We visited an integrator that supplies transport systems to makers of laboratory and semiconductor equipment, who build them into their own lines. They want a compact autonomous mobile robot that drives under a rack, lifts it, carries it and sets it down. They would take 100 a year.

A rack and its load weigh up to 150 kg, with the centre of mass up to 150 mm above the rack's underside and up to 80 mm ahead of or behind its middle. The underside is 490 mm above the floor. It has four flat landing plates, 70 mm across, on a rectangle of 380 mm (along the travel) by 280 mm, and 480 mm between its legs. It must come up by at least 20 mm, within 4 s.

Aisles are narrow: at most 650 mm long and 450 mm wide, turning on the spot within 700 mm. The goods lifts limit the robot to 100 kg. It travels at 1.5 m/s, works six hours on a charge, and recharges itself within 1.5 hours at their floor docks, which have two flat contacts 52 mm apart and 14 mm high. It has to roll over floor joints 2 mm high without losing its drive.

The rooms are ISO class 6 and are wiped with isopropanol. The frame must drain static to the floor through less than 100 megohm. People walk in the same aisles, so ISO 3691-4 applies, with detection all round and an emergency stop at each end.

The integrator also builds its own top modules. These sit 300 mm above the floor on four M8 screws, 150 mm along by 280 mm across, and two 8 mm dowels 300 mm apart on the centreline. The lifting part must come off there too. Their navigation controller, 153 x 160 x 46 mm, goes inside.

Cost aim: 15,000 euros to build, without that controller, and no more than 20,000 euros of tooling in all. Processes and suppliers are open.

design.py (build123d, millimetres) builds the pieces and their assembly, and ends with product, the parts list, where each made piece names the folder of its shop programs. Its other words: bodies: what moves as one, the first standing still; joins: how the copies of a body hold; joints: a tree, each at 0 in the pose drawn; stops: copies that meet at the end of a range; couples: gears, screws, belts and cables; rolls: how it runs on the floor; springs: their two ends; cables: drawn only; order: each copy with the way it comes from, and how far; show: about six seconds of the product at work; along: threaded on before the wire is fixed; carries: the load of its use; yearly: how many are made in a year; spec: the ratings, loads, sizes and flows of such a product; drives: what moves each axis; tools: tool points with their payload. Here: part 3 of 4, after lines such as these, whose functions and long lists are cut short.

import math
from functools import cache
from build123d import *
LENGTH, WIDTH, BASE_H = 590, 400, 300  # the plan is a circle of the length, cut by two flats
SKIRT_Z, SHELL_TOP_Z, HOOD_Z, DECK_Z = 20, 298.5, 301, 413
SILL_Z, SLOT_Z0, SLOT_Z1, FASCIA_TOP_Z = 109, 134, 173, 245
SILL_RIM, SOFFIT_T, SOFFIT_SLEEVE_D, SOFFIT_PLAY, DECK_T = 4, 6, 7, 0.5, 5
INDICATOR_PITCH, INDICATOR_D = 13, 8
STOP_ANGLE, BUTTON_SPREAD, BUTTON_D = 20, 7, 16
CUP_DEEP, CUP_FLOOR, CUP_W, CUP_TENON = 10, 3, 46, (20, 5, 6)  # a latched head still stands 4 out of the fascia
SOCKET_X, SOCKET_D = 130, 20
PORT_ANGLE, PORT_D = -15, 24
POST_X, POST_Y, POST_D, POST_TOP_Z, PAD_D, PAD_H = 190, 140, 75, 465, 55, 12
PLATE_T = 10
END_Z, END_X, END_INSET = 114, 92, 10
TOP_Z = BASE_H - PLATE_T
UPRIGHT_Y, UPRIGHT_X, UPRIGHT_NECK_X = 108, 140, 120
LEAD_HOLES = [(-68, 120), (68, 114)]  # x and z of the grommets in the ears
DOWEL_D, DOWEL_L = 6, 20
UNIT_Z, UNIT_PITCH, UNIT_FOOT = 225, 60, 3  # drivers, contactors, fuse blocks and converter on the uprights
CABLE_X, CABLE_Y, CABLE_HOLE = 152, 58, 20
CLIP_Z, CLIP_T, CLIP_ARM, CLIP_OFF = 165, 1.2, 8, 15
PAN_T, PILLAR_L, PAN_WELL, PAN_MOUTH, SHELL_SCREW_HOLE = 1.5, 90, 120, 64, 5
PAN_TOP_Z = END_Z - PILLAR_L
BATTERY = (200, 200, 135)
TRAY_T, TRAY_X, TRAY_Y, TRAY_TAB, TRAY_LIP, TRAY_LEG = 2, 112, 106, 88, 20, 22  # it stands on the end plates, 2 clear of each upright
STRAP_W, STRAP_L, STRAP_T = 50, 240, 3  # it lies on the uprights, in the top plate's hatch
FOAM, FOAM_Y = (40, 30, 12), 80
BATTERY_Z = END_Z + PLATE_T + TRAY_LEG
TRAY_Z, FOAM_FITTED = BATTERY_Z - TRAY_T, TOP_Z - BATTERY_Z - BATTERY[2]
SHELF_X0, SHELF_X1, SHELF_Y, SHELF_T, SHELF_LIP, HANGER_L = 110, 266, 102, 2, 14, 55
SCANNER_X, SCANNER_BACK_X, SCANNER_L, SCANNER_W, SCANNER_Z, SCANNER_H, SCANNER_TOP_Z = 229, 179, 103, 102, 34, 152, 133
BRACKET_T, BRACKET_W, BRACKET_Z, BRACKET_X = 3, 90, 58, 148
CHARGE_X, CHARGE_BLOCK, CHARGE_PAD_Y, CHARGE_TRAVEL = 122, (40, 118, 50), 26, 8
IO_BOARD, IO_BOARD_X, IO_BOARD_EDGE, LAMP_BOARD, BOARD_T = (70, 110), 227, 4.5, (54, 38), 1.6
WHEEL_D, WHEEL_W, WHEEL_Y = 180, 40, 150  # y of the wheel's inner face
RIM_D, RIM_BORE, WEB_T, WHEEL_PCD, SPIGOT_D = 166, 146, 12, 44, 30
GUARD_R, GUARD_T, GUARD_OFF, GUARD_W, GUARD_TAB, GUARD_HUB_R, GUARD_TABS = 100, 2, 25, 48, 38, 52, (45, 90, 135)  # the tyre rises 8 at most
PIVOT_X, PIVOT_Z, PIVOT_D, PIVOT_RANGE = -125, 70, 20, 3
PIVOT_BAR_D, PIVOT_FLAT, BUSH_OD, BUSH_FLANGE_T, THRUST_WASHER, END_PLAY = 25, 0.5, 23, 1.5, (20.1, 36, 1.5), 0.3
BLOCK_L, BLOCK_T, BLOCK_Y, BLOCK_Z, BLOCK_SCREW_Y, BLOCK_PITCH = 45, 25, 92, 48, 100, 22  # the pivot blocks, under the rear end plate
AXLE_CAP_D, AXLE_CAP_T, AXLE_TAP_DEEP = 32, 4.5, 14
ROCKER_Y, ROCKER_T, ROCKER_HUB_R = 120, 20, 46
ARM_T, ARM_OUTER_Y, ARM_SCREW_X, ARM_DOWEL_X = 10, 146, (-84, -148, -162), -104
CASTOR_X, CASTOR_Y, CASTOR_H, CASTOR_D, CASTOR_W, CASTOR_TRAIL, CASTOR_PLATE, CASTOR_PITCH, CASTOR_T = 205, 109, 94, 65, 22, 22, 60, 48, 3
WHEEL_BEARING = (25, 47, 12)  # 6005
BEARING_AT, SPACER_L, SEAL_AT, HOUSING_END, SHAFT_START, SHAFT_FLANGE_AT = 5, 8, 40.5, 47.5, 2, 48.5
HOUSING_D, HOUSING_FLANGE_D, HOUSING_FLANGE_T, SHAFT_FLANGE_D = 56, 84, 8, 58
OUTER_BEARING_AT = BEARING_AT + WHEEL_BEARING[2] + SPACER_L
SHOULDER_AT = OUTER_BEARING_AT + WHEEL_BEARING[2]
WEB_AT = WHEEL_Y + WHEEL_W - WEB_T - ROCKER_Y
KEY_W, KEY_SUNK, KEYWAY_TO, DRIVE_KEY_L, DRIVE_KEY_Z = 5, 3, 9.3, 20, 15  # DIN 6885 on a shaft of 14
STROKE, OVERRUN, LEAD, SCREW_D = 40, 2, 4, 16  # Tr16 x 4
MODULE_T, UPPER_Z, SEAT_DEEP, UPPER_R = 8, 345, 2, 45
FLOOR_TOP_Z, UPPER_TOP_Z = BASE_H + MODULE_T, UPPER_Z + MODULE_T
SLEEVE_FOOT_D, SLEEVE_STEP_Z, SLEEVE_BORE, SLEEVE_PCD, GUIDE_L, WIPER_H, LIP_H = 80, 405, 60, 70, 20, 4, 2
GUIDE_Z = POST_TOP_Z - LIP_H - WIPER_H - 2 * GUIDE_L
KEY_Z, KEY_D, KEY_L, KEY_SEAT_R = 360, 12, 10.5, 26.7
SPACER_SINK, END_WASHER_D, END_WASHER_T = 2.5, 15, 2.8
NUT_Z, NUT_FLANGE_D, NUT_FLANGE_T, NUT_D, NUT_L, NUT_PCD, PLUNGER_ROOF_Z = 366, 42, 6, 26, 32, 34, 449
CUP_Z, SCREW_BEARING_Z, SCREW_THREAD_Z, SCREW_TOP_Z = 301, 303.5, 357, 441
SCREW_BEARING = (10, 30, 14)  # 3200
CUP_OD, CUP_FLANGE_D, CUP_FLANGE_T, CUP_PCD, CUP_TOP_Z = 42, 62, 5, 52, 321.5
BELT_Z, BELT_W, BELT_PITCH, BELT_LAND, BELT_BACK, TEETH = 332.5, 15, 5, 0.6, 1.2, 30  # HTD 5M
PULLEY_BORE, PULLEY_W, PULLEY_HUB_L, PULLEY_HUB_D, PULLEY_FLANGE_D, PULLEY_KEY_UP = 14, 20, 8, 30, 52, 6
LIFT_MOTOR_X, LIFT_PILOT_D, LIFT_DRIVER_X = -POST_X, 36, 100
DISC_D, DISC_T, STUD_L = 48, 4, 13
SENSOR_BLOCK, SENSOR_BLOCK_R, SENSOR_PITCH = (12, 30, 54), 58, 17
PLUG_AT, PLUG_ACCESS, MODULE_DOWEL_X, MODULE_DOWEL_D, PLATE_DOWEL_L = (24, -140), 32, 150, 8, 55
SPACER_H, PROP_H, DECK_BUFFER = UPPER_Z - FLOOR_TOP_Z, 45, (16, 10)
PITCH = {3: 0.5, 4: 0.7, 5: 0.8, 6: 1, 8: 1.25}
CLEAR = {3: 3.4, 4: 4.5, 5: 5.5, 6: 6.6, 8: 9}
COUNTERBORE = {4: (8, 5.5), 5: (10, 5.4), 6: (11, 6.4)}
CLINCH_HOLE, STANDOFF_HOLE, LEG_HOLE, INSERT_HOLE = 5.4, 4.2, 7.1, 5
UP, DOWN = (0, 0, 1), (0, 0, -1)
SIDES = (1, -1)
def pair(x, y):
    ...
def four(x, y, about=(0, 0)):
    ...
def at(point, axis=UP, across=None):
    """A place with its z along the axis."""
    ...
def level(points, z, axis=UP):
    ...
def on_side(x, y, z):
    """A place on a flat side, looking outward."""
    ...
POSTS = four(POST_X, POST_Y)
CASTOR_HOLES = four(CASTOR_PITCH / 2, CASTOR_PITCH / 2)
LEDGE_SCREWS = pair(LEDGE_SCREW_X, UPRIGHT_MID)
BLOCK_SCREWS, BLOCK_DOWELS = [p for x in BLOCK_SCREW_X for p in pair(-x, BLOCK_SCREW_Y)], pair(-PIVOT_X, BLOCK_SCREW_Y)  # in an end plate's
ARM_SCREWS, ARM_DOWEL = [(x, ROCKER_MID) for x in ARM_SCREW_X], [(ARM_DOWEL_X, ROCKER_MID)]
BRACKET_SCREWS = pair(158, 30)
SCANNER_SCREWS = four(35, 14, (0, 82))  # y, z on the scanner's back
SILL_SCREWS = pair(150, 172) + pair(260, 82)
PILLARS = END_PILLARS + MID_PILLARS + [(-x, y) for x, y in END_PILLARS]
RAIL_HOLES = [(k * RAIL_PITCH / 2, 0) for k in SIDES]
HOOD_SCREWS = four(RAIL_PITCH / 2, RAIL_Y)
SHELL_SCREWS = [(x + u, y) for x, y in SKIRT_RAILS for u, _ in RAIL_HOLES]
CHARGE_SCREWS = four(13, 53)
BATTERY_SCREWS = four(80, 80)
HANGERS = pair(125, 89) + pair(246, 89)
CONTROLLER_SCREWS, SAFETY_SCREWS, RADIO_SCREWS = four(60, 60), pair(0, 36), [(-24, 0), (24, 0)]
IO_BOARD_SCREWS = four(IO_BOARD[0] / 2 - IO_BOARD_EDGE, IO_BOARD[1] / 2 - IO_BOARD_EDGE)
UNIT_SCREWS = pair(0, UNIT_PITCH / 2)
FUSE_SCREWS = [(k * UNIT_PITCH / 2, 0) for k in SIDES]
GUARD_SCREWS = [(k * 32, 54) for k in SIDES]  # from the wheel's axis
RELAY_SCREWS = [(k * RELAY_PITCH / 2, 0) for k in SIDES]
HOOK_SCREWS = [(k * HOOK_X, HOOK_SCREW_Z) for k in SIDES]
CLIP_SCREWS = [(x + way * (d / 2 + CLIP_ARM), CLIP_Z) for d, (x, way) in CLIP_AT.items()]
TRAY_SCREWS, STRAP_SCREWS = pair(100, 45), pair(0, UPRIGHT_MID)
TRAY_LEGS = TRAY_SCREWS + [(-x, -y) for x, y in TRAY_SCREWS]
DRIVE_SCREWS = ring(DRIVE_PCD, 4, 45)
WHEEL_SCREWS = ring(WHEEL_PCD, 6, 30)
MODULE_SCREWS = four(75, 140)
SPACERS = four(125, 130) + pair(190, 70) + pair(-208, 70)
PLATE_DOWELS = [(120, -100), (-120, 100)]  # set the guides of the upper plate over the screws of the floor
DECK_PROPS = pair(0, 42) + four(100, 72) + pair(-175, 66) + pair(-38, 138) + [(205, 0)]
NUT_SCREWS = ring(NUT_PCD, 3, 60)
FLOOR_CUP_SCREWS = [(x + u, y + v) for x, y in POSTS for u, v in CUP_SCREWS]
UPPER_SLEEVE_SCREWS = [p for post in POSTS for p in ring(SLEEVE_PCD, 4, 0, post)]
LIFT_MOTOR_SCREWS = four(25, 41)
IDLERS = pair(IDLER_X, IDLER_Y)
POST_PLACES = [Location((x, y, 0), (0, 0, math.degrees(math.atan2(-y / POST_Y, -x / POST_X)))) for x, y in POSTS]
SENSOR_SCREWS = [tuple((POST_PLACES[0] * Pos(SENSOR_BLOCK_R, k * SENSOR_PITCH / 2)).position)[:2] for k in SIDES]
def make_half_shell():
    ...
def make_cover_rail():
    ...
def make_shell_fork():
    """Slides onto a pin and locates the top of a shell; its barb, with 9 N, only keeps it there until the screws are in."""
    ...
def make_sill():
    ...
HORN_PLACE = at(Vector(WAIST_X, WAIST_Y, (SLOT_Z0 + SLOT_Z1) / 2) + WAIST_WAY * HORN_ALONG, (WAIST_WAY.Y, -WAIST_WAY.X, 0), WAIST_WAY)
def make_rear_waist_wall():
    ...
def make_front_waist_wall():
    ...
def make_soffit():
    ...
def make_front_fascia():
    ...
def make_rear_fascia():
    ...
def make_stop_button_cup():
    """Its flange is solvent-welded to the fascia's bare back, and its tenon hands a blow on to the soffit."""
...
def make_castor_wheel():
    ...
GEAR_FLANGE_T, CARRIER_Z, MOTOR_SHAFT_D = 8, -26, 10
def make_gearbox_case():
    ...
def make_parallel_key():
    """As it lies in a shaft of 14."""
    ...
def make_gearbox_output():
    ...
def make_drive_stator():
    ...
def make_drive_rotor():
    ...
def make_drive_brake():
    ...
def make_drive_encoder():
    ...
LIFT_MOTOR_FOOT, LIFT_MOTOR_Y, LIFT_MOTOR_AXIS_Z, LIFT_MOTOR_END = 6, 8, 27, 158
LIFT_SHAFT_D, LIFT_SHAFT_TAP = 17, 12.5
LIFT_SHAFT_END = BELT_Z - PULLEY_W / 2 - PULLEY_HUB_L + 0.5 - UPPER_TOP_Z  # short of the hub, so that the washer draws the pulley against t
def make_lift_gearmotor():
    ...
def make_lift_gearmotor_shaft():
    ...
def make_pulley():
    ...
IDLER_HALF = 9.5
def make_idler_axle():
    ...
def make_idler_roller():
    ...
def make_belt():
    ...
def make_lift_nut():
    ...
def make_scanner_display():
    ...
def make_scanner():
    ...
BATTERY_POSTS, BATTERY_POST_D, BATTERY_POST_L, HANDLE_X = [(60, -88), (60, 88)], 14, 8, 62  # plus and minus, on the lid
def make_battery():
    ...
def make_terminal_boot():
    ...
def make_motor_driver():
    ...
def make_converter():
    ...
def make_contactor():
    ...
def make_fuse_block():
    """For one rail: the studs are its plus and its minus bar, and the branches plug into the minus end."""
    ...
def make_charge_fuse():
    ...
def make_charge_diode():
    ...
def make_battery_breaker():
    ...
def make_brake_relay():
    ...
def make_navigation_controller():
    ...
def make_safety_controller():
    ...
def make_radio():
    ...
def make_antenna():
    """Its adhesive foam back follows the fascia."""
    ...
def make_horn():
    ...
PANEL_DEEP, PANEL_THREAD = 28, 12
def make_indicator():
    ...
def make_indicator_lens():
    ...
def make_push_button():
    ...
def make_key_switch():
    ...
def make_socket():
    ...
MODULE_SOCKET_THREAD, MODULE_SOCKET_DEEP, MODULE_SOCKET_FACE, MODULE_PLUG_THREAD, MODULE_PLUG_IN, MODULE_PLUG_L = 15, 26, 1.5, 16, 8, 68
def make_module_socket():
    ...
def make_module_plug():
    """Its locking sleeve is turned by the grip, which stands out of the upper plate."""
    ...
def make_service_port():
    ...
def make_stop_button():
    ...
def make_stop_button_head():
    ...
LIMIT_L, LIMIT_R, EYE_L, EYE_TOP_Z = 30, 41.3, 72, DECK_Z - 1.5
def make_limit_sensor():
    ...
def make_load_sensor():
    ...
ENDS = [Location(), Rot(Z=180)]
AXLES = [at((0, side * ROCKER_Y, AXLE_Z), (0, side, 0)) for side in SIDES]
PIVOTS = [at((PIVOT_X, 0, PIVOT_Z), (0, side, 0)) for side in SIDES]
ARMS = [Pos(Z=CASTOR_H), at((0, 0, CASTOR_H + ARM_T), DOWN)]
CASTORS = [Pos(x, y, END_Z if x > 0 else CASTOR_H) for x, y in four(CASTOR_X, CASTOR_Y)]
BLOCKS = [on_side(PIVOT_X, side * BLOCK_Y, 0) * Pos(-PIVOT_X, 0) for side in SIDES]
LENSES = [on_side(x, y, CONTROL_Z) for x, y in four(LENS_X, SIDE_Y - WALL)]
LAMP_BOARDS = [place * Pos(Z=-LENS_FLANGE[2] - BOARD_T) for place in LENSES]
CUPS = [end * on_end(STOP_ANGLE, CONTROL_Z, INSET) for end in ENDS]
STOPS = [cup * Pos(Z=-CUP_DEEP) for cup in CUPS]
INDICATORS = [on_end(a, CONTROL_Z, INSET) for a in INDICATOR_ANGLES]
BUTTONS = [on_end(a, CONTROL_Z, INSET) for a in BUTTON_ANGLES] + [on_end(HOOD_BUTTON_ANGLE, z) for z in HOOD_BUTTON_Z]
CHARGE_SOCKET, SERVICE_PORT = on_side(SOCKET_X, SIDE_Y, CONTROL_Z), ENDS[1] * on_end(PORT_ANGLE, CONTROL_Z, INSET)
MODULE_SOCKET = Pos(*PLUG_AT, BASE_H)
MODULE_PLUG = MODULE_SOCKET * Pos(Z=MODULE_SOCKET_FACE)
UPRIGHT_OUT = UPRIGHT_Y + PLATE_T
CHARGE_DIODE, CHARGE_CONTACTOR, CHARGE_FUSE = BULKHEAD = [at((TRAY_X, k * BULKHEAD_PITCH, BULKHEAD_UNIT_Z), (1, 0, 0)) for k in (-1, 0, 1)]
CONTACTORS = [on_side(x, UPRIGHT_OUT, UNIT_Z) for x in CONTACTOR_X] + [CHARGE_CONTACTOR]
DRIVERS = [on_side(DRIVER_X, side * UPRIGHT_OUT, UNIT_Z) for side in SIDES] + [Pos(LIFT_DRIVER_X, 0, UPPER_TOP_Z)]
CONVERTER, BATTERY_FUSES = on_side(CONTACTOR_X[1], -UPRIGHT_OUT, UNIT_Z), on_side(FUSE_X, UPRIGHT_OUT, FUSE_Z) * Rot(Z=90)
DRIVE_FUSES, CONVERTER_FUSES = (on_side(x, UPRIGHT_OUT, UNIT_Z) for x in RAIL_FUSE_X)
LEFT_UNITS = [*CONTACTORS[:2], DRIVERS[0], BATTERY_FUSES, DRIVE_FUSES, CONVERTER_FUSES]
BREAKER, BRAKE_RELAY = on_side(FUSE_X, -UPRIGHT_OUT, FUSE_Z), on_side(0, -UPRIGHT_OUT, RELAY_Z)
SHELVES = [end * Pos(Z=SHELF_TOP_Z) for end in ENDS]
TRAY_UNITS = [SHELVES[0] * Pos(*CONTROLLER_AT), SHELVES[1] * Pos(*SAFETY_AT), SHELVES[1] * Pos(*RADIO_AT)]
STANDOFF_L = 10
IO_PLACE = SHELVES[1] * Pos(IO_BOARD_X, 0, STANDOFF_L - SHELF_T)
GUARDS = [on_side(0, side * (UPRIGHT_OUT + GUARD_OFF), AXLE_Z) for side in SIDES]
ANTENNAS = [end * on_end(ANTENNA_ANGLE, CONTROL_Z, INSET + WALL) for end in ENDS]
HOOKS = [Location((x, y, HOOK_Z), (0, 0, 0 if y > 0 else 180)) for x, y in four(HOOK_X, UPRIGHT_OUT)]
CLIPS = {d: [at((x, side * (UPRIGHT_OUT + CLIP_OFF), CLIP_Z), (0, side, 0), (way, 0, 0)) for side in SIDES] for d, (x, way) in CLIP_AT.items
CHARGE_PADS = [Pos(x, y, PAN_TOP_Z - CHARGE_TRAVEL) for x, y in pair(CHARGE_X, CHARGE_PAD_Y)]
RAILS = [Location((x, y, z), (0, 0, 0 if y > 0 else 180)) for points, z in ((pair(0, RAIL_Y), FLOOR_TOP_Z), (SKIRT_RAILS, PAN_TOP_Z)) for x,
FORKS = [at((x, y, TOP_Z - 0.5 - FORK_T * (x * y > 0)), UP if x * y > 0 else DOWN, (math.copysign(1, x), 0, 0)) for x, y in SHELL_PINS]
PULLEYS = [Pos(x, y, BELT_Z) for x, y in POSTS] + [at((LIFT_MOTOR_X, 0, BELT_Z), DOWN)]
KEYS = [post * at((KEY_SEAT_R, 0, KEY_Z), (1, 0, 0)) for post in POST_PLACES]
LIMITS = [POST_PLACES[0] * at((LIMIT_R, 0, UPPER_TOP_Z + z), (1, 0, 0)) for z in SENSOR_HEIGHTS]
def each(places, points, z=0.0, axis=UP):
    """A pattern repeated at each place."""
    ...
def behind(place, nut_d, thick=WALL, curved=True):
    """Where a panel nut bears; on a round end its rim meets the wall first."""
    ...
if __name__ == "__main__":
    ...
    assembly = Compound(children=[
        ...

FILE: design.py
        *[p * Pos(*SWING_SEAT) * make_ring(*SWING_SPRING) for p in CASTORS[:2]],  # Sprung castor spring
        *[p * Pos(Z=CASTOR_H - END_Z) * make_castor_wheel() for p in CASTORS[:2]],  # Sprung castor wheel
        *[p * make_castor_plate() for p in CASTORS[2:]],  # Castor plate
        *[p * make_castor_fork() for p in CASTORS[2:]],  # Castor fork
        *[p * make_castor_wheel() for p in CASTORS[2:]],  # Castor wheel
        *[p * make_cap_screw(6, 12) for p in each(CASTORS[:2], CASTOR_HOLES, -CASTOR_T, DOWN)],  # Front castor screw, thread lock
        *[p * make_cap_screw(6, 12) for p in each(CASTORS[2:], CASTOR_HOLES, -CASTOR_T, DOWN)],  # Rear castor screw, thread lock
        # rockers
        *[p * make_pivot_block() for p in BLOCKS],  # Pivot block
        *[p * make_dowel(DOWEL_D, DOWEL_L) for p in level(pair(PIVOT_X, BLOCK_SCREW_Y), END_Z - 11.5)],  # Block dowel
        *[p * make_cap_screw(6, 25) for p in each(ENDS[1:], BLOCK_SCREWS, END_Z + PLATE_T)],  # Block screw, thread lock
        *[Plane.XZ.offset(-y).location * make_rocker() for y in (ROCKER_Y + ROCKER_T, -ROCKER_Y)],  # Rocker
        *[p * make_castor_arm() for p in ARMS],  # Castor arm
        *[p * make_dowel(DOWEL_D, DOWEL_L) for p in level(pair(*ARM_DOWEL[0]), CASTOR_H - 11.5)],  # Arm dowel
        *[p * make_cap_screw(6, 20) for side in SIDES for p in level([(x, side * y) for x, y in ARM_SCREWS], CASTOR_H + ARM_T)],  # Arm screw, thread lock
        *[p * at((0, 0, ROCKER_Y), DOWN) * make_pivot_bush() for p in PIVOTS],  # Pivot bush
        at((PIVOT_X, 0, PIVOT_Z), (0, 1, 0), DOWN) * make_pivot_axle(),  # Pivot axle-1
        *[p * make_set_screw(6, 10) for p in level(pair(PIVOT_X, BLOCK_MID), PIVOT_Z - PIVOT_BAR_D / 2 + PIVOT_FLAT - 10, DOWN)],  # Pivot set screw, thread lock
        *[p * Pos(Z=THRUST_Y + END_PLAY / 3) * make_ring(*THRUST_WASHER) for p in PIVOTS],  # Thrust washer
        *[p * at((0, 0, PIVOT_END + AXLE_CAP_T), DOWN) * make_axle_cap() for p in PIVOTS],  # Axle cap
        *[p * Pos(Z=PIVOT_END + AXLE_CAP_T) * make_sunk_screw(6, 16) for p in PIVOTS],  # Axle screw, thread lock
        # drives
        *[p * make_gearbox_case() for p in AXLES],  # Gearbox case
        *[p * make_gearbox_output() for p in AXLES],  # Gearbox output
        *[p * make_drive_stator() for p in AXLES],  # Drive motor stator
        *[p * make_drive_rotor() for p in AXLES],  # Drive motor rotor
        *[p * make_drive_brake() for p in AXLES],  # Drive brake
        *[p * make_drive_encoder() for p in AXLES],  # Drive encoder
        *[p * Pos(Z=DRIVE_KEY_Z) * make_parallel_key() for p in AXLES],  # Drive key
        *[p * make_bearing_housing() for p in AXLES],  # Bearing housing
        *[p * make_cap_screw(6, 35) for p in each(AXLES, DRIVE_SCREWS, ROCKER_T + HOUSING_FLANGE_T)],  # Drive screw
        *[p * Pos(Z=z) * make_outer_ring(*WHEEL_BEARING) for p in AXLES for z in (BEARING_AT, OUTER_BEARING_AT)],  # Wheel bearing outer ring
        *[p * Pos(Z=z) * make_inner_ring(*WHEEL_BEARING) for p in AXLES for z in (BEARING_AT, OUTER_BEARING_AT)],  # Wheel bearing inner ring
        *[p * Pos(Z=OUTER_BEARING_AT - SPACER_L) * make_bearing_spacer() for p in AXLES],  # Bearing spacer
        *[p * Pos(Z=SHOULDER_AT + 0.05) * make_circlip(41.5, HOUSING_GROOVE[0], 1.75) for p in AXLES],  # Housing circlip
        *[p * Pos(Z=SEAL_AT) * make_shaft_seal() for p in AXLES],  # Shaft seal
        *[p * make_wheel_shaft() for p in AXLES],  # Wheel shaft
        *[p * Pos(Z=SHAFT_GROOVE[1] + 0.05) * make_circlip(SHAFT_GROOVE[0], 29.9, 1.2) for p in AXLES],  # Shaft circlip
        *[p * Pos(Z=WHEEL_Y - ROCKER_Y) * make_wheel_hub() for p in AXLES],  # Wheel hub
        *[p * Pos(Z=WHEEL_Y - ROCKER_Y) * make_tread() for p in AXLES],  # Tread
        *[p * make_cap_screw(6, 14) for p in each(AXLES, WHEEL_SCREWS, WEB_AT + WEB_T - COUNTERBORE[6][1])],  # Wheel screw, thread lock
        *[p * make_wheel_guard() for p in GUARDS],  # Wheel guard
        *[p * make_ring(CLEAR[4], 8, GUARD_OFF) for p in each(GUARDS, GUARD_SCREWS, -GUARD_OFF)],  # Guard spacer
        *[p * make_cap_screw(4, 35) for p in each(GUARDS, GUARD_SCREWS, GUARD_T)],  # Guard screw, thread lock
        # scanners
        *[end * make_scanner() for end in ENDS],  # Safety scanner
        *[end * make_scanner_display() for end in ENDS],  # Scanner display
        *[end * make_scanner_bracket() for end in ENDS],  # Scanner bracket

        *[end * at((SCANNER_BACK_X - BRACKET_T, y, z), (-1, 0, 0)) * make_button_screw(5, 10) for end in ENDS for y, z in SCANNER_SCREWS],  # Scanner screw, thread lock
        *[p * make_button_screw(5, 12) for p in each(ENDS, BRACKET_SCREWS, END_Z - BRACKET_T, DOWN)],  # Bracket screw, thread lock
        # battery and power
        Pos(Z=TRAY_Z) * make_battery_tray(),  # Battery tray-1
        Pos(Z=BATTERY_Z) * make_battery(),  # Battery-1
        *[p * make_terminal_boot() for p in level(BATTERY_POSTS, BATTERY_Z + BATTERY[2])],  # Terminal boot
        Pos(Z=TOP_Z) * make_battery_strap(),  # Battery strap-1
        *[p * make_button_screw(5, 12) for p in level(STRAP_SCREWS, TOP_Z + STRAP_T)],  # Strap screw, thread lock
        *[p * make_foam_pad() for p in level(pair(0, FOAM_Y), TOP_Z)],  # Foam pad
        *[p * make_cap_screw(5, 8) for p in level(BATTERY_SCREWS, BATTERY_Z, DOWN)],  # Battery screw, thread lock
        *[p * make_clinch_nut() for p in each(BULKHEAD, UNIT_SCREWS, -TRAY_T, DOWN)],  # Clinch nut
        *[p * make_ring(5, LEG_HOLE, TRAY_LEG) for p in level(TRAY_LEGS, BATTERY_Z, DOWN)],  # Tray leg
        *[p * make_cap_screw(5, 20) for p in level(TRAY_LEGS, END_Z, DOWN)],  # Battery tray screw, thread lock
        *[p * make_contactor() for p in CONTACTORS],  # Contactor
        *[p * make_motor_driver() for p in DRIVERS],  # Motor driver
        CONVERTER * make_converter(),  # Converter-1
        BATTERY_FUSES * make_fuse_block(),  # Battery fuse block-1
        CONVERTER_FUSES * make_fuse_block(),  # Converter fuse block-1
        DRIVE_FUSES * make_fuse_block(),  # Drive fuse block-1
        CHARGE_FUSE * make_charge_fuse(),  # Charge fuse-1
        CHARGE_DIODE * make_charge_diode(),  # Charge diode-1
        BREAKER * make_battery_breaker(),  # Battery breaker-1
        BRAKE_RELAY * make_brake_relay(),  # Brake relay-1
        *[p * make_cap_screw(4, 10) for p in each(LEFT_UNITS, UNIT_SCREWS, UNIT_FOOT) + each([BREAKER], FUSE_SCREWS, UNIT_FOOT) + each([BRAKE_RELAY], RELAY_SCREWS, UNIT_FOOT) + each([CONVERTER, *DRIVERS[1:], *BULKHEAD], UNIT_SCREWS, UNIT_FOOT)],  # Unit screw, thread lock
        # cable ways
        *[p * make_cable_hook() for p in HOOKS],  # Cable hook
        *[on_side(x, side * (UPRIGHT_OUT + TRAY_T), z) * make_button_screw(4, 10) for x, z in HOOK_SCREWS for side in SIDES],  # Hook screw
        *[p * make_cable_clip(7) for p in CLIPS[7]],  # Motor lead clip
        *[p * make_cable_clip(4) for p in CLIPS[4]],  # Encoder lead clip
        *[on_side(x, side * UPRIGHT_OUT, z) * make_ring(CLEAR[4], 8, CLIP_OFF) for x, z in CLIP_SCREWS for side in SIDES],  # Clip spacer
        *[on_side(x, side * (UPRIGHT_OUT + CLIP_OFF + 2 * CLIP_T), z) * make_button_screw(4, 25) for x, z in CLIP_SCREWS for side in SIDES],  # Clip screw
        *[p * make_grommet(PLATE_T) for p in level(four(CABLE_X, CABLE_Y), END_Z) + [on_side(x, side * UPRIGHT_Y, z) for x, z in LEAD_HOLES for side in SIDES]],  # Frame grommet
        # electronics trays
        SHELVES[0] * Pos(Z=-SHELF_T) * make_front_tray(),  # Front tray-1
        SHELVES[1] * Pos(Z=-SHELF_T) * make_rear_tray(),  # Rear tray-1
        *[p * make_hanger() for p in each(SHELVES, HANGERS)],  # Tray standoff
        *[p * make_button_screw(5, 10) for p in each(SHELVES, HANGERS, -SHELF_T, DOWN)],  # Tray screw, thread lock
        *[p * make_cap_screw(5, 12) for p in each(ENDS, HANGERS, BASE_H - COUNTERBORE[5][1])],  # Standoff screw, thread lock
        TRAY_UNITS[0] * make_navigation_controller(),  # Navigation controller-1
        TRAY_UNITS[1] * make_safety_controller(),  # Safety controller-1
        TRAY_UNITS[2] * make_radio(),  # Radio-1
        *[p * make_antenna() for p in ANTENNAS],  # Antenna
        *[p * make_button_screw(4, 8) for unit, points in zip(TRAY_UNITS, (CONTROLLER_SCREWS, SAFETY_SCREWS, RADIO_SCREWS)) for p in each([unit], points, -SHELF_T, DOWN)],  # Controller screw, nylon patch
        *[p * make_ring(3, STANDOFF_HOLE, STANDOFF_L) for p in each([IO_PLACE], IO_BOARD_SCREWS, -STANDOFF_L)],  # Board standoff
        IO_PLACE * make_io_board(),  # IO board-1
        *[p * make_cap_screw(3, 8) for p in each([IO_PLACE], IO_BOARD_SCREWS, BOARD_T)],  # IO board screw
        # blue covers and controls
        *[end * Pos(Z=SILL_Z) * make_sill() for end in ENDS],  # Sill
        *[p * make_insert(6) for p in each(ENDS, SILL_SCREWS, END_Z + PLATE_T, DOWN)],  # Sill insert
        *[p * make_cap_screw(4, 16) for p in each(ENDS, SILL_SCREWS, END_Z, DOWN)],  # Sill screw
        ENDS[0] * make_front_waist_wall(),  # Front waist wall-1
        ENDS[1] * make_rear_waist_wall(),  # Rear waist wall-1
        HORN_PLACE * make_horn(),  # Horn-1
        *[end * Pos(Z=SLOT_Z1) * make_soffit() for end in ENDS],  # Soffit
        *[p * make_ring(CLEAR[5], SOFFIT_SLEEVE_D, SOFFIT_T + SOFFIT_PLAY) for p in each(ENDS, LEDGE_SCREWS, SLOT_Z1)],  # Soffit sleeve
        *[p * make_ring(5.3, 15, 1.2) for p in each(ENDS, LEDGE_SCREWS, SLOT_Z1 + SOFFIT_T + SOFFIT_PLAY)],  # Soffit washer
        *[p * make_button_screw(5, 16) for p in each(ENDS, LEDGE_SCREWS, SLOT_Z1 + SOFFIT_T + SOFFIT_PLAY + 1.2)],  # Soffit screw
        ENDS[0] * make_front_fascia(),  # Front fascia-1
        ENDS[1] * make_rear_fascia(),  # Rear fascia-1
        *[p * make_lens() for p in LENSES],  # Lens
        *[p * make_lamp_board() for p in LAMP_BOARDS],  # Lamp board
        *[p * make_cap_screw(3, 8) for p in each(LAMP_BOARDS, LENS_SCREWS, 0, DOWN)],  # Lamp board screw
        *[p * make_stop_button_cup() for p in CUPS],  # Stop button cup
        *[p * make_stop_button() for p in STOPS],  # Emergency stop button
        *[p * make_stop_button_head() for p in STOPS],  # Emergency stop head
        *[behind(p, 19, CUP_FLOOR, False) * make_nut(BUTTON_D, 19, 3) for p in STOPS],  # Stop button nut
        *[p * make_indicator() for p in INDICATORS],  # Indicator
        *[p * make_indicator_lens() for p in INDICATORS[1:3]],  # Red indicator lens
        *[p * make_indicator_lens() for p in INDICATORS[::3]],  # Clear indicator lens
        *[behind(p, 11.5) * make_nut(INDICATOR_D, 10, 2) for p in INDICATORS],  # Indicator nut
        BUTTONS[1] * make_push_button(),  # Power button-1
        BUTTONS[0] * make_key_switch(),  # Key switch-1
        *[p * make_push_button() for p in BUTTONS[2:]],  # Push button
        *[behind(p, 22) * make_nut(BUTTON_D, 19, 3) for p in BUTTONS],  # Push button nut
        CHARGE_SOCKET * make_socket(),  # Charging socket-1
        behind(CHARGE_SOCKET, 24, curved=False) * make_nut(SOCKET_D, 24, 3),  # Socket nut-1
        SERVICE_PORT * make_service_port(),  # Service port-1
        behind(SERVICE_PORT, 32) * make_nut(PORT_D, 28, 4),  # Service port nut-1
        # belly pan and charging pads
        *[p * make_pillar(5, 8, PILLAR_L) for p in level(PILLARS, PAN_TOP_Z)],  # Pan standoff
        Pos(Z=PAN_TOP_Z - PAN_T) * make_belly_pan(),  # Belly pan-1
        *[p * make_button_screw(5, 10) for p in level(PILLARS, PAN_TOP_Z - PAN_T, DOWN)],  # Pan screw, thread lock
        Pos(CHARGE_X, 0, PAN_TOP_Z) * make_charging_block(),  # Charging block-1
        *[p * make_button_screw(4, 12) for p in each([Pos(CHARGE_X, 0)], CHARGE_SCREWS, PAN_TOP_Z - PAN_T, DOWN)],  # Charging block screw
        *[p * make_charging_pad() for p in CHARGE_PADS],  # Charging pad
        *[p * make_pad_spring() for p in CHARGE_PADS],  # Pad spring
        *[p * Pos(Z=CHARGE_STEM_L) * make_ring(6.4, 12, 1.6) for p in CHARGE_PADS],  # Pad washer
        *[p * Pos(Z=CHARGE_STEM_L + 1.6) * make_ring(6.4, 12, 1) for p in CHARGE_PADS],  # Pad terminal
        *[p * Pos(Z=CHARGE_STEM_L + 2.6) * make_nut(6, 10, 5.2) for p in CHARGE_PADS],  # Pad nut
        # white shells
        *[end * make_half_shell() for end in ENDS],  # Half shell
        *[p * make_cover_rail() for p in RAILS],  # Cover rail
        *[p * make_insert(8) for p in each(RAILS, RAIL_HOLES, 0, DOWN)],  # Rail insert
        *[p * make_shell_fork() for p in FORKS],  # Shell fork
        *[p * make_hexagon_screw(4, 10) for p in level(SHELL_SCREWS, PAN_TOP_Z - PAN_T, DOWN)],  # Shell screw, nylon patch
        # lift module
        Pos(Z=BASE_H) * make_module_floor(),  # Module floor-1
        *[p * make_ring(8.4, 16, 1.6) for p in level(MODULE_SCREWS, FLOOR_TOP_Z)],  # Module washer
        *[p * make_cap_screw(8, 20) for p in level(MODULE_SCREWS, FLOOR_TOP_Z + 1.6)],  # Module screw
        MODULE_SOCKET * make_module_socket(),  # Module socket-1
        MODULE_PLUG * make_module_plug(),  # Module plug-1
        behind(MODULE_SOCKET, 24, PLATE_T, False) * make_nut(SOCKET_D, 24, 3),  # Socket nut-2
        *[Pos(x, y) * make_bearing_cup() for x, y in POSTS],  # Bearing cup
        *[p * make_cap_screw(4, 12) for p in level(FLOOR_CUP_SCREWS, FLOOR_TOP_Z + CUP_FLANGE_T)],  # Cup screw
        *[p * make_outer_ring(*SCREW_BEARING) for p in level(POSTS, SCREW_BEARING_Z)],  # Screw bearing outer ring
        *[p * make_inner_ring(*SCREW_BEARING) for p in level(POSTS, SCREW_BEARING_Z)],  # Screw bearing inner ring
        *[p * make_circlip(25.4, BEARING_CUP_GROOVE[0], 1.2) for p in level(POSTS, SCREW_SHOULDER_Z + 0.05)],  # Cup circlip
        *[Pos(x, y) * make_lift_screw() for x, y in POSTS],  # Lift screw
        *[p * make_end_washer() for p in level(POSTS, SCREW_BEARING_Z - END_WASHER_T)],  # End washer
        *[p * make_sunk_screw(4, 10) for p in level(POSTS, SCREW_BEARING_Z - END_WASHER_T, DOWN)],  # End screw
        *[p * make_pulley() for p in PULLEYS],  # Pulley
        *[p * Pos(Z=PULLEY_KEY_UP) * make_parallel_key() for p in PULLEYS],  # Pulley key
        *[p * at((PULLEY_BORE / 2 - KEY_SUNK + KEY_W + 6, 0, SET_SCREW_UP), (1, 0, 0)) * make_set_screw(5, 6) for p in PULLEYS],  # Pulley set screw, thread lock
        *[p * make_pulley_spacer() for p in level(POSTS, SCREW_SHOULDER_Z)],  # Pulley spacer
        PULLEYS[4] * Pos(Z=PULLEY_W / 2 + PULLEY_HUB_L) * make_ring(5.3, 20, 1.2),  # Pulley washer-1
        PULLEYS[4] * Pos(Z=PULLEY_W / 2 + PULLEY_HUB_L + 1.2) * make_button_screw(5, 12),  # Pulley screw, thread lock-1
        Pos(Z=BELT_Z) * make_belt(),  # Belt-1
        *[p * make_pillar(6, 10, SPACER_H) for p in level(SPACERS, UPPER_Z, DOWN)],  # Module spacer
        *[p * make_dowel(MODULE_DOWEL_D, PLATE_DOWEL_L) for p in level(PLATE_DOWELS, BASE_H + 0.5)],  # Plate dowel
        Pos(Z=UPPER_Z) * make_upper_plate(),  # Upper plate-1
        *[p * make_cap_screw(6, 16) for p in level(SPACERS, UPPER_TOP_Z - SPACER_SINK)],  # Spacer screw
        *[p * make_idler_axle() for p in level(IDLERS, BELT_Z)],  # Idler axle
        *[p * make_idler_roller() for p in level(IDLERS, BELT_Z)],  # Idler roller
        *[p * make_ring(8.4, 16, 1.6) for p in level(IDLERS, UPPER_TOP_Z)],  # Idler washer
        *[p * make_cap_screw(8, 20) for p in level(IDLERS, UPPER_TOP_Z + 1.6)],  # Idler screw
        Pos(LIFT_MOTOR_X, 0, UPPER_TOP_Z) * make_lift_gearmotor(),  # Lift gearmotor-1
        Pos(LIFT_MOTOR_X, 0, UPPER_TOP_Z) * make_lift_gearmotor_shaft(),  # Lift gearmotor shaft-1
        *[p * make_cap_screw(5, 12) for p in each([Pos(LIFT_MOTOR_X, 0)], LIFT_MOTOR_SCREWS, UPPER_TOP_Z + LIFT_MOTOR_FOOT)],  # Gearmotor screw
        *[p * make_post_sleeve() for p in POST_PLACES],  # Post sleeve
        *[p * make_button_screw(5, 16) for p in level(UPPER_SLEEVE_SCREWS, UPPER_Z, DOWN)],  # Sleeve screw
        *[Pos(x, y, GUIDE_Z + k * GUIDE_L) * make_ring(PAD_D + 0.02, SLEEVE_BORE, GUIDE_L) for k in (0, 1) for x, y in POSTS],  # Guide bush
        *[p * make_circlip(57.2, SLEEVE_GROOVE[0], 1.5) for p in level(POSTS, SLEEVE_GROOVE[1] + 0.05)],  # Bush ring
        *[p * make_ring(PAD_D - 0.08, SLEEVE_BORE, WIPER_H) for p in level(POSTS, GUIDE_Z + 2 * GUIDE_L)],  # Wiper
        *[p * make_plunger() for p in POST_PLACES],  # Plunger
        *[p * Pos(Z=NUT_Z) * make_lift_nut() for p in POST_PLACES],  # Lift nut
        *[p * make_cap_screw(4, 16) for p in each(POST_PLACES, NUT_SCREWS, NUT_Z, DOWN)],  # Nut screw
        *[p * make_guide_key() for p in KEYS],  # Guide key
        *[p * Pos(Z=KEY_L) * make_hexagon_screw(5, 16) for p in KEYS],  # Key screw
        *[p * make_pad_disc() for p in level(POSTS, POST_TOP_Z)],  # Pad disc
        *[p * make_pad() for p in level(POSTS, POST_TOP_Z)],  # Pad
        POST_PLACES[0] * Pos(SENSOR_BLOCK_R, 0, UPPER_TOP_Z) * make_sensor_block(),  # Sensor block-1
        *[p * make_cap_screw(4, 55) for p in level(SENSOR_SCREWS, UPPER_TOP_Z + SENSOR_BLOCK[2] - COUNTERBORE[4][1])],  # Sensor block screw
        *[p * make_limit_sensor() for p in LIMITS],  # Limit sensor
        *[p * Pos(Z=SENSOR_BLOCK_R + SENSOR_BLOCK[0] / 2 - LIMIT_R) * make_nut(5, 8, 2.7) for p in LIMITS],  # Limit sensor nut
        Pos(Z=EYE_TOP_Z) * make_load_sensor(),  # Load sensor-1
        Pos(Z=UPPER_TOP_Z) * make_nut(EYE_THREAD, 17, 4),  # Load sensor nut-1
        *[p * make_pillar(6, 10, PROP_H) for p in level(DECK_PROPS, UPPER_TOP_Z + PROP_H, DOWN)],  # Deck standoff
        *[p * make_buffer(*DECK_BUFFER) for p in level(DECK_PROPS, UPPER_TOP_Z + PROP_H, DOWN)],  # Deck buffer
        Location() * make_hood_wall(),  # Hood wall-1
        Pos(Z=DECK_Z - DECK_T) * make_deck(),  # Deck-1
        *[p * make_cap_screw(4, 16) for p in level(HOOD_SCREWS, BASE_H, DOWN)],  # Hood screw
    ])


# ================================================================ product
def made(folder, material, finish, **more):
    return {"folder": folder, "material": material, "finish": finish, **more}


def bought(name, material, finish, grams, *threads, **more):
    return {"bought": name, "material": material, "finish": finish, "grams": grams, **({"threads": list(threads)} if threads else {}), **more}


def thread(male, d, start, end, pitch=None):
    """start and end: points, or heights on the z axis."""
    start, end = (list(p) if isinstance(p, tuple) else [0, 0, p] for p in (start, end))
    return {"male": male, "d": d, "pitch": pitch or PITCH[d], "from": start, "to": end}


def tapped_from_below(d, points, depth):
    return [thread(False, d, (x, y, 0), (x, y, depth)) for x, y in points]


def copies(name, *numbers):
    """copies("Pin", 3) is Pin-1 to Pin-3; copies("Pin", 2, 3) is Pin-2 and Pin-3."""
    first, last = numbers if len(numbers) == 2 else (1, *numbers)
    return [f"{name}-{k}" for k in range(first, last + 1)]


def share(name, count, k):
    """The k-th set of count copies."""
    return copies(name, count * (k - 1) + 1, count * k)


def numbered(k, *names):
    return [f"{name}-{k}" for name in names]


def put(what, way=None, travel=40, **more):
    return {"put": [what] if isinstance(what, str) else what, **({"from": [round(v, 6) for v in way], "travel": travel} if way else {}), **more}


def outward(place, way=1):
    return tuple(Plane(place).z_dir * way)


WHITE, BLUE = "#e6ebf5 paint", "#0a45cf paint"
ALU, SHEET_ALU, STAINLESS, GALVANISED = "aluminium 6061-T6", "aluminium 5052-H32", "stainless steel 304", "galvanised steel DX51D"
GEARMOTOR = "planetary gearbox 20:1 with flat brushless motor 24 V 200 W 3200 rpm, spring brake 0.6 N m, Hall sensors and encoder with two independent A/B outputs"
LIFT_MOTOR = "worm gear motor, brushless 24 V 180 W, 15:1, 200 rpm, 6 N m, keyed shaft 14, with Hall sensors and encoder"
# The castors lead static charge to the floor: the front ones from the frame, the rear ones from the rockers, which their bushes insulate
CASTOR = "heavy-duty swivel castor, top plate 60 x 60, 65 x 22 antistatic cast polyurethane (10 megohm at most) on a steel core, ball bearings, 125 kg"
SPRUNG_CASTOR = "spring-loaded swivel castor, 114 high, top plate 60 x 60, 65 x 22 antistatic cast polyurethane (10 megohm at most) on a steel core, 125 kg, preload 450 N, 80 N/mm, travel 6"
FUSE_BLOCK = "single-feed fuse block 100 A, three ways, with minus bar and insulated studs"
PARALLEL_KEY = "parallel key DIN 6885 A 5 x 5 x 20"
SCANNER = "safety laser scanner 270 degrees, 24 V 6 W, 102 x 103 x 152"
STOP = "low-profile emergency stop switch, M16, head 28 x 18, three opening contacts"
INDICATOR = "LED indicator 8 mm, 24 V, chrome bezel"
IDLER = "smooth belt idler 32 x 19 on sealed ball bearings, axle tapped M8"
SCREW_BEARING_NAME = "double-row angular contact ball bearing 3200-2RS, 10 x 30 x 14"
panel_thread = lambda d, pitch=1: thread(True, d, 0, -PANEL_THREAD, pitch)
panel_nut = lambda d, high, grams, pitch=1: bought(f"panel nut M{d} x {pitch}", "brass", "nickel", grams, thread(False, d, 0, high, pitch))
circlip = lambda name, grams: bought(name, "spring steel", "blackened steel", grams, flexible=True)
standoff = lambda d, length, material, grams: bought(f"hexagon standoff M{d} x {length}, male and female, {material}", material, material, grams, thread(True, d, length, length + STANDOFF_STUD), thread(False, d, 0, STANDOFF_TAP))

# Whatever its name, each screw that goes into metal is locked, as are the pads' studs: with medium thread lock,
# or with a nylon patch beside ABS and PC, which thread lock would craze
SCREWS = {
    "ISO4762 M3x8": ["IO board screw", "Lamp board screw"],
    "ISO4762 M4x10": ["Unit screw, thread lock"],
    "ISO4762 M4x12": ["Cup screw"],
    "ISO4762 M4x16": ["Sill screw", "Nut screw", "Hood screw"],
    "ISO4762 M4x35": ["Guard screw, thread lock"],
    "ISO4762 M4x55": ["Sensor block screw"],
    "ISO4762 M5x8": ["Battery screw, thread lock"],
    "ISO4762 M5x12": ["Standoff screw, thread lock", "Gearmotor screw"],
    "ISO4762 M5x20": ["Battery tray screw, thread lock"],
    "ISO4762 M6x12": ["Front castor screw, thread lock", "Rear castor screw, thread lock"],
    "ISO4762 M6x14": ["Wheel screw, thread lock"],
    "ISO4762 M6x16": ["Foot screw, thread lock", "Top plate screw, thread lock", "Spacer screw"],
    "ISO4762 M6x20": ["Arm screw, thread lock"],
    "ISO4762 M6x25": ["Block screw, thread lock"],
    "ISO4762 M6x35": ["Drive screw"],
    "ISO4762 M8x20": ["Module screw", "Idler screw"],
    "ISO7380 M4x8": ["Controller screw, nylon patch"],
    "ISO7380 M4x10": ["Hook screw"],
    "ISO7380 M4x12": ["Charging block screw"],
    "ISO7380 M4x25": ["Clip screw"],
    "ISO7380 M5x10": ["Scanner screw, thread lock", "Tray screw, thread lock", "Pan screw, thread lock"],
    "ISO7380 M5x12": ["Bracket screw, thread lock", "Strap screw, thread lock", "Pulley screw, thread lock"],
    "ISO7380 M5x16": ["Soffit screw", "Sleeve screw"],
    "ISO10642 M4x10": ["End screw"],
    "ISO10642 M6x16": ["Axle screw, thread lock"],
    "ISO4017 M4x10": ["Shell screw, nylon patch"],
    "ISO4017 M5x16": ["Key screw"],
    "ISO4026 M5x6": ["Pulley set screw, thread lock"],
    "ISO4026 M6x10": ["Pivot set screw, thread lock"],
    "ISO2338 6x20": ["Foot dowel", "Head dowel", "Shell pin", "Arm dowel", "Block dowel"],
    "ISO2338 8x16": ["Module dowel"],
    "ISO2338 8x55": ["Plate dowel"],
    "ISO7089 M6": ["Pad washer"],
    "ISO7089 M8": ["Idler washer", "Module washer"],
    "ISO4032 M6": ["Pad nut"],
    "INSERT M4x6": ["Sill insert"],
    "INSERT M4x8": ["Rail insert"],
    "CLINCH M4": ["Clinch nut"],
    "STANDOFF M3x10": ["Board standoff"],
    "STANDOFF M5x22": ["Tray leg"],
    "BEARING 6005": ["Wheel bearing outer ring", "Wheel bearing inner ring"],
}

PIECES = {
    "Half shell": made("half_shell", "ABS", WHITE),
    "Cover rail": made("cover_rail", "ABS", "white plastic"),
    "Shell fork": made("shell_fork", "ABS", "white plastic"),
    "Sill": made("sill", "ABS", BLUE),
    "Front waist wall": made("front_waist_wall", "ABS", BLUE),
    "Rear waist wall": made("rear_waist_wall", "ABS", BLUE),
    "Soffit": made("soffit", "ABS", BLUE),
    "Front fascia": made("front_fascia", "ABS", BLUE),
    "Rear fascia": made("rear_fascia", "ABS", BLUE),
    "Stop button cup": made("stop_button_cup", "ABS", "#0c1f5c plastic"),
    "Lens": made("lens", "PC", "#c9d3e3 plastic"),
    "Hood wall": made("hood_wall", "ABS", WHITE),
    "Deck": made("deck", "ABS", WHITE),
    "Upright": made("upright", "mild steel S235", "zinc steel"),
    "End plate": made("end_plate", "mild steel S235", "zinc steel"),
    "Top plate": made("top_plate", "mild steel S235", "zinc steel"),
    "Pivot block": made("pivot_block", ALU, "aluminium"),
    "Wheel guard": made("wheel_guard", SHEET_ALU, "aluminium"),
    "Scanner bracket": made("scanner_bracket", STAINLESS, "stainless steel"),
    "Battery tray": made("battery_tray", GALVANISED, "zinc steel"),
    "Battery strap": made("battery_strap", GALVANISED, "zinc steel"),
    "Cable hook": made("cable_hook", GALVANISED, "zinc steel"),
    "Front tray": made("front_tray", SHEET_ALU, "aluminium"),
    "Rear tray": made("rear_tray", SHEET_ALU, "aluminium"),
    "Belly pan": made("belly_pan", STAINLESS, "stainless steel"),
    "Charging block": made("charging_block", "acetal (POM)", "black plastic"),
    "Charging pad": made("charging_pad", "copper", "silver"),
    "Pad spring": made("pad_spring", STAINLESS, "stainless steel"),
    "Rocker": made("rocker", "mild steel S235", "zinc steel"),
    "Castor arm": made("castor_arm", "structural steel S355", "zinc steel"),
    "Pivot axle": made("pivot_axle", "stainless steel 303", "stainless steel", threads=[thread(False, 6, k * PIVOT_END, k * (PIVOT_END - AXLE_TAP_DEEP)) for k in SIDES]),
    "Axle cap": made("axle_cap", "stainless steel 303", "stainless steel"),
    "Bearing housing": made("bearing_housing", ALU, "aluminium"),
    "Wheel shaft": made("wheel_shaft", "steel C45", "blackened steel"),
    "Bearing spacer": made("bearing_spacer", "free-cutting steel 11SMnPb30", "blackened steel"),
    "Wheel hub": made("wheel_hub", ALU, "aluminium"),
    "Tread": made("tread", "TPU", "#a8792a plastic"),  # polyurethane of 92 Shore A, which leaves no marks
    "Module floor": made("module_floor", ALU, "aluminium"),
    "Upper plate": made("upper_plate", ALU, "aluminium", threads=[thread(False, EYE_THREAD, 0, MODULE_T, 1)]),
    "Bearing cup": made("bearing_cup", ALU, "aluminium"),
    "Lift screw": made("lift_screw", "stainless steel 303", "stainless steel", threads=[thread(True, SCREW_D, SCREW_THREAD_Z, SCREW_TOP_Z, LEAD), thread(False, 4, SCREW_Z, SCREW_Z + END_TAP_DEEP)]),
    "End washer": made("end_washer", "stainless steel 303", "stainless steel"),
    "Pulley spacer": made("pulley_spacer", "stainless steel 303", "stainless steel"),
    "Post sleeve": made("post_sleeve", ALU, BLUE),
    "Plunger": made("plunger", ALU, "black anodised aluminium", threads=[thread(False, 8, PLUNGER_ROOF_Z, POST_TOP_Z)]),
    "Guide key": made("guide_key", "phosphor bronze", "bronze"),
    "Pad disc": made("pad_disc", "stainless steel 303", "stainless steel", threads=[thread(True, 8, -STUD_L, DISC_RELIEF[1])]),
    "Pad": made("pad", "rubber EPDM", "#1d1d2b plastic"),
    "Sensor block": made("sensor_block", ALU, "aluminium", threads=[thread(False, 5, (-SENSOR_BLOCK[0] / 2, 0, z), (SENSOR_BLOCK[0] / 2, 0, z), 0.5) for z in SENSOR_HEIGHTS]),
    "IO board": made("io_board", "FR4", "green plastic"),
    "Lamp board": made("lamp_board", "FR4", "white plastic"),
    **{name: {"bought": size} for size, names in SCREWS.items() for name in names},
    "Castor plate": bought(CASTOR, "zinc steel", "zinc steel", 125),
    "Castor fork": bought(CASTOR, "zinc steel", "zinc steel", 190),
    "Castor wheel": bought(CASTOR, "polyurethane", "grey plastic", 260),
    "Sprung castor plate": bought(SPRUNG_CASTOR, "zinc steel", "zinc steel", 125),
    "Sprung castor fork": bought(SPRUNG_CASTOR, "zinc steel", "zinc steel", 330),
    "Sprung castor arm": bought(SPRUNG_CASTOR, "zinc steel", "zinc steel", 130),
    "Sprung castor spring": bought(SPRUNG_CASTOR, "spring steel", "green paint", 40),
    "Sprung castor wheel": bought(SPRUNG_CASTOR, "polyurethane", "grey plastic", 260),

    "Buffer": bought("polyurethane buffer 20 x 6, 90 Shore A, stud M6", "rubber", "black rubber", 6, thread(True, 6, 0, 8)),
    "Deck buffer": bought("polyurethane buffer 16 x 10, stud M6", "rubber", "black rubber", 6, thread(True, 6, 0, 8)),
    "Thrust washer": bought("thrust washer 20 x 36 x 1.5, plastic", "filled pa6 with solid lubricant", "dark grey plastic", 1.5),
    "Pivot bush": bought("flanged plain bush 20 x 23 x 21.5, flange 30, plastic", "filled pa6 with solid lubricant", "dark grey plastic", 3.8),
    "Gearbox case": bought(GEARMOTOR, "steel", "blackened steel", 950, *[thread(False, 6, (x, y, 0), (x, y, -GEAR_FLANGE_T)) for x, y in DRIVE_SCREWS]),
    "Gearbox output": bought(GEARMOTOR, "steel", "steel", 250),
    "Drive motor stator": bought(GEARMOTOR, "steel", "black paint", 900),
    "Drive motor rotor": bought(GEARMOTOR, "steel", "steel", 480),
    "Drive brake": bought(GEARMOTOR, "steel", "zinc steel", 260),
    "Drive encoder": bought(GEARMOTOR, "pa6", "black plastic", 20),
    "Drive key": bought(PARALLEL_KEY, "steel C45", "steel", 3.7),
    "Pulley key": bought(PARALLEL_KEY, "steel C45", "steel", 3.7),
    "Pulley washer": bought("penny washer M5, 5.3 x 20 x 1.2", "stainless steel", "stainless steel", 2.8),
    "Housing circlip": circlip("internal circlip DIN 472 47 x 1.75", 6),
    "Shaft circlip": circlip("external circlip DIN 471 25 x 1.2", 2),
    "Cup circlip": circlip("internal circlip DIN 472 30 x 1.2", 2),
    "Bush ring": circlip("internal snap ring SB 60, flat wire 2.3 x 1.5", 4.7),
    "Shaft seal": bought("rotary shaft seal 30 x 47 x 7, type A, nbr", "rubber", "black rubber", 15),
    "Safety scanner": bought(SCANNER, "aluminium", "#0e0e14 paint", 1180, *[thread(False, 5, (SCANNER_BACK_X, y, z), (SCANNER_BACK_X + 10, y, z)) for y, z in SCANNER_SCREWS]),
    "Scanner display": bought(SCANNER, "PC", "#6e1216 plastic", 20),
    "Battery": bought("LiFePO4 battery 25.6 V 40 Ah in a steel case, with management board, shunt, protection, thermistor and CAN port", "steel", "dark grey paint", 12500, *tapped_from_below(5, BATTERY_SCREWS, 11)),
    "Contactor": bought("DC contactor 80 A, coil 24 V with suppressor, mirror contact and terminal cover", "pa6", "black plastic", 150),
    "Motor driver": bought("brushless servo driver 24 V, 15 A, 30 A peak, inrush limiter, separate 24 V logic supply, CANopen, safe torque off", "aluminium", "dark grey paint", 260),
    "Converter": bought("DC/DC converter 18-36 V to 24 V, 150 W", "aluminium", "aluminium", 380),
    "Battery fuse block": bought(f"{FUSE_BLOCK}; blade fuses 25 A and 2 A", "pa6", "black plastic", 55),
    "Converter fuse block": bought(f"{FUSE_BLOCK}; blade fuse 10 A", "pa6", "black plastic", 55),
    "Drive fuse block": bought(f"{FUSE_BLOCK}; blade fuses 20 A, 20 A and 15 A", "pa6", "black plastic", 55),
    "Charge fuse": bought("bolted MIDI fuse 50 A, 32 V, in a holder with insulated studs", "pa6", "black plastic", 55),
    "Charge diode": bought("ideal blocking diode module 60 A, 60 V, 1.5 milliohm, with insulated studs", "aluminium", "black anodised aluminium", 60),
    "Battery breaker": bought("DC circuit breaker 60 A, surface mount, with manual off switch", "pa6", "black plastic", 80),
    "Brake relay": bought("safety relay 24 V, two channels, force-guided changeover contacts 6 A, with feedback", "pa6", "yellow plastic", 35),
    "Navigation controller": bought("navigation and motion controller with gyroscope, 24 V 20 W, 153 x 160 x 46", "aluminium", "#23408e paint", 850, *tapped_from_below(4, CONTROLLER_SCREWS, 8)),
    "Safety controller": bought("two-channel safety controller with speed monitor and scanner gateway, 24 V 5 W", "PC", "yellow plastic", 400, *tapped_from_below(4, SAFETY_SCREWS, 8)),
    "Radio": bought("WLAN client with two RP-SMA antenna sockets, 24 V 4 W", "PC", "grey plastic", 120, *tapped_from_below(4, RADIO_SCREWS, 8)),
    "Antenna": bought("self-adhesive WLAN antenna 2.4 and 5 GHz, 40 x 20 x 4, with coaxial lead and RP-SMA plug", "ABS", "black plastic", 4),
    "Horn": bought("panel horn 24 V 1 W", "ABS", "black plastic", 25),
    "Emergency stop button": bought(STOP, "pa6", "black plastic", 12, panel_thread(BUTTON_D)),
    "Emergency stop head": bought(STOP, "pa6", "#c62a22 plastic", 7),
    "Stop button nut": panel_nut(BUTTON_D, 3, 2.8),
    "Indicator": bought(INDICATOR, "brass", "chrome", 5, panel_thread(INDICATOR_D, 0.75)),
    "Red indicator lens": bought(INDICATOR, "PC", "#f0453c plastic", 0.1),
    "Clear indicator lens": bought(INDICATOR, "PC", "#dbe8ff plastic", 0.1),
    "Indicator nut": panel_nut(INDICATOR_D, 2, 0.6, 0.75),
    "Power button": bought("latching stainless push button 16 mm with lit ring, changeover contact, 24 V 2 A", "stainless steel", "stainless steel", 16, panel_thread(BUTTON_D)),
    "Push button": bought("stainless push button 16 mm with lit ring, 24 V", "stainless steel", "stainless steel", 16, panel_thread(BUTTON_D)),
    "Key switch": bought("stainless key switch 16 mm, three positions, spring return from both sides, two contacts each way, 24 V 2 A", "stainless steel", "stainless steel", 18, panel_thread(BUTTON_D)),
    "Push button nut": panel_nut(BUTTON_D, 3, 2.8),
    "Charging socket": bought("keyed touch-proof panel socket M20, 2 power and 2 pilot poles, 40 A", "pa6", "black plastic", 18, panel_thread(SOCKET_D)),
    "Module socket": bought("keyed panel socket M20, 2 power and 8 signal poles, 20 A", "pa6", "black plastic", 18, thread(True, SOCKET_D, 0, -MODULE_SOCKET_THREAD, 1),
                            thread(False, MODULE_PLUG_THREAD, MODULE_SOCKET_FACE, MODULE_SOCKET_FACE - MODULE_PLUG_IN - 1, 1)),
    "Module plug": bought("keyed cable plug with screw lock M16, 2 power and 8 signal poles, 20 A", "pa6", "black plastic", 35, thread(True, MODULE_PLUG_THREAD, 0, -MODULE_PLUG_IN, 1)),
    "Socket nut": panel_nut(SOCKET_D, 3, 4.6),
    "Service port": bought("Ethernet panel socket M24 with dust cap", "pa6", "#24243a plastic", 22, panel_thread(PORT_D)),
    "Service port nut": panel_nut(PORT_D, 4, 7.5),
    "Pan standoff": standoff(5, PILLAR_L, "stainless steel", 38),
    "Module spacer": standoff(6, SPACER_H, "stainless steel", 24),
    "Deck standoff": standoff(6, PROP_H, "aluminium", 10),
    "Clip spacer": bought("aluminium spacer 4.5 x 8 x 15", "aluminium 6061", "aluminium", 1.4),
    "Guard spacer": bought("aluminium spacer 4.5 x 8 x 25", "aluminium 6061", "aluminium", 2.3),
    "Tray standoff": bought("hexagon standoff M5 x 55, female both ends, stainless", "stainless steel", "stainless steel", 20, thread(False, 5, 0, STANDOFF_TAP), thread(False, 5, HANGER_L - STANDOFF_TAP, HANGER_L)),
    "Terminal boot": bought("insulating boot for a terminal post of 14", "rubber", "black rubber", 1.3),
    "Foam pad": bought("self-adhesive foam pad 40 x 30 x 12, closed-cell EPDM", "foam", "black rubber", 2),
    "Motor lead clip": bought("nylon P-clip 7 mm, 10 wide, M4, black", "pa6", "black plastic", 0.7, flexible=True),
    "Encoder lead clip": bought("nylon P-clip 4 mm, 10 wide, M4, black", "pa6", "black plastic", 0.55, flexible=True),
    "Frame grommet": bought("push-in rubber grommet with a bead, for a 20 mm hole, 20 x 15, 10 mm plate", "rubber", "black rubber", 2.7),
    "Pad terminal": bought("ring terminal M6, 6 mm2", "copper", "tin", 0.7),
    "Screw bearing outer ring": bought(SCREW_BEARING_NAME, "bearing steel", "steel", 38),
    "Screw bearing inner ring": bought(SCREW_BEARING_NAME, "bearing steel", "steel", 13),
    "Pulley": bought("timing pulley HTD 5M, 30 teeth, 15 mm belt, bore 14 with keyway 5", "aluminium 6061", "aluminium", 95, thread(False, 5, (KEYWAY_TO, 0, SET_SCREW_UP), (PULLEY_HUB_D / 2, 0, SET_SCREW_UP))),
    "Belt": bought("timing belt HTD 5M, 15 wide, endless, 1690 long, 338 teeth", "rubber", "black rubber", 86, flexible=True),
    "Soffit sleeve": bought("stainless spacer sleeve 5.5 x 7 x 6.5", "stainless steel", "stainless steel", 0.75),
    "Soffit washer": bought("large washer ISO 7093 M5, 5.3 x 15 x 1.2", "stainless steel", "stainless steel", 1.4),
    "Idler axle": bought(IDLER, "steel", "zinc steel", 18, thread(False, 8, -IDLER_HALF - 2, UPPER_Z - BELT_Z)),
    "Idler roller": bought(IDLER, "aluminium", "aluminium", 55),
    "Lift gearmotor": bought(LIFT_MOTOR, "aluminium", "dark grey paint", 1800),
    "Lift gearmotor shaft": bought(LIFT_MOTOR, "steel", "steel", 300, thread(False, 5, LIFT_SHAFT_END, LIFT_SHAFT_END + LIFT_SHAFT_TAP)),
    "Guide bush": bought("plain bush 55 x 60 x 20, plastic", "filled pa6 with solid lubricant", "dark grey plastic", 13),
    "Wiper": bought("wiper ring 55 x 60 x 4, polyurethane", "rubber", "black rubber", 2),
    "Lift nut": bought("flanged lead screw nut Tr16 x 4, polymer", "acetal (POM)", "#d8cf9a plastic", 22, thread(False, SCREW_D, 0, NUT_L, LEAD)),
    "Limit sensor": bought("inductive sensor M5, 24 V, PNP", "stainless steel", "stainless steel", 6, thread(True, 5, 0, LIMIT_L, 0.5)),
    "Limit sensor nut": panel_nut(5, 2.7, 0.8, 0.5),
    "Load sensor": bought("optical proximity sensor M12, 24 V, PNP", "brass", "#141a3a plastic", 30, thread(True, EYE_THREAD, -EYE_L, -8, 1)),
    "Load sensor nut": panel_nut(EYE_THREAD, 4, 4.6),
}

HANDS = {1: "left", 2: "right"}
CORNERS = {1: "front left", 2: "front right", 3: "rear left", 4: "rear right"}
FASCIAS = {1: "Front fascia-1", 2: "Rear fascia-1"}
LIFTS = {1: "lift", 2: "lift 2", 3: "lift 3", 4: "lift 4"}
FORK_COPIES, WHEEL_COPIES = (dict(zip(CORNERS, copies(f"Sprung castor {part}", 2) + copies(f"Castor {part}", 2))) for part in ("fork", "wheel"))

BODIES = {
    "frame": [],
    **{f"{hand} rocker": numbered(k, "Rocker", "Castor arm", "Arm dowel", "Pivot bush", "Gearbox case", "Drive motor stator", "Drive brake", "Drive encoder", "Bearing housing", "Housing circlip", "Shaft seal")
       + [f"Castor plate-{k}"] + share("Arm screw, thread lock", len(ARM_SCREWS), k) + share("Drive screw", 4, k) + share("Rear castor screw, thread lock", 4, k) + share("Wheel bearing outer ring", 2, k) for k, hand in HANDS.items()},
    **{f"{hand} wheel": numbered(k, "Wheel hub", "Tread", "Wheel shaft", "Gearbox output", "Drive key", "Bearing spacer", "Shaft circlip") + share("Wheel bearing inner ring", 2, k) + share("Wheel screw, thread lock", 6, k) for k, hand in HANDS.items()},
    **{f"{hand} rotor": [f"Drive motor rotor-{k}"] for k, hand in HANDS.items()},
    **{f"{corner} fork": [FORK_COPIES[k]] + [f"Sprung castor spring-{k}"] * (k in HANDS) for k, corner in CORNERS.items()},
    **{f"{hand} swing arm": [f"Sprung castor arm-{k}"] for k, hand in HANDS.items()},
    **{f"{corner} castor wheel": [WHEEL_COPIES[k]] for k, corner in CORNERS.items()},
    **{f"{corner} plunger": numbered(k, "Plunger", "Lift nut", "Guide key", "Key screw", "Pad disc", "Pad") + share("Nut screw", 3, k) for k, corner in CORNERS.items()},
    **{f"{corner} screw": numbered(k, "Lift screw", "Pulley", "Pulley key", "Pulley set screw, thread lock", "Pulley spacer", "Screw bearing inner ring", "End washer", "End screw") for k, corner in CORNERS.items()},
    "lift motor": ["Lift gearmotor shaft-1", "Pulley-5", "Pulley key-5", "Pulley set screw, thread lock-5", "Pulley washer-1", "Pulley screw, thread lock-1"],
    **{f"{hand} idler": [f"Idler roller-{k}"] for k, hand in HANDS.items()},
    **{f"{hand} charging pad": numbered(k, "Charging pad", "Pad washer", "Pad terminal", "Pad nut") for k, hand in HANDS.items()},
    **{f"stop head {k}": [f"Emergency stop head-{k}"] for k in FASCIAS},
}


def joint(name, kind, on, point, axis, moves=None, **more):
    return {"name": name, "type": kind, "on": on, "moves": moves or name, "at": list(point), "axis": list(axis), **more}


ACROSS = (0, 1, 0)
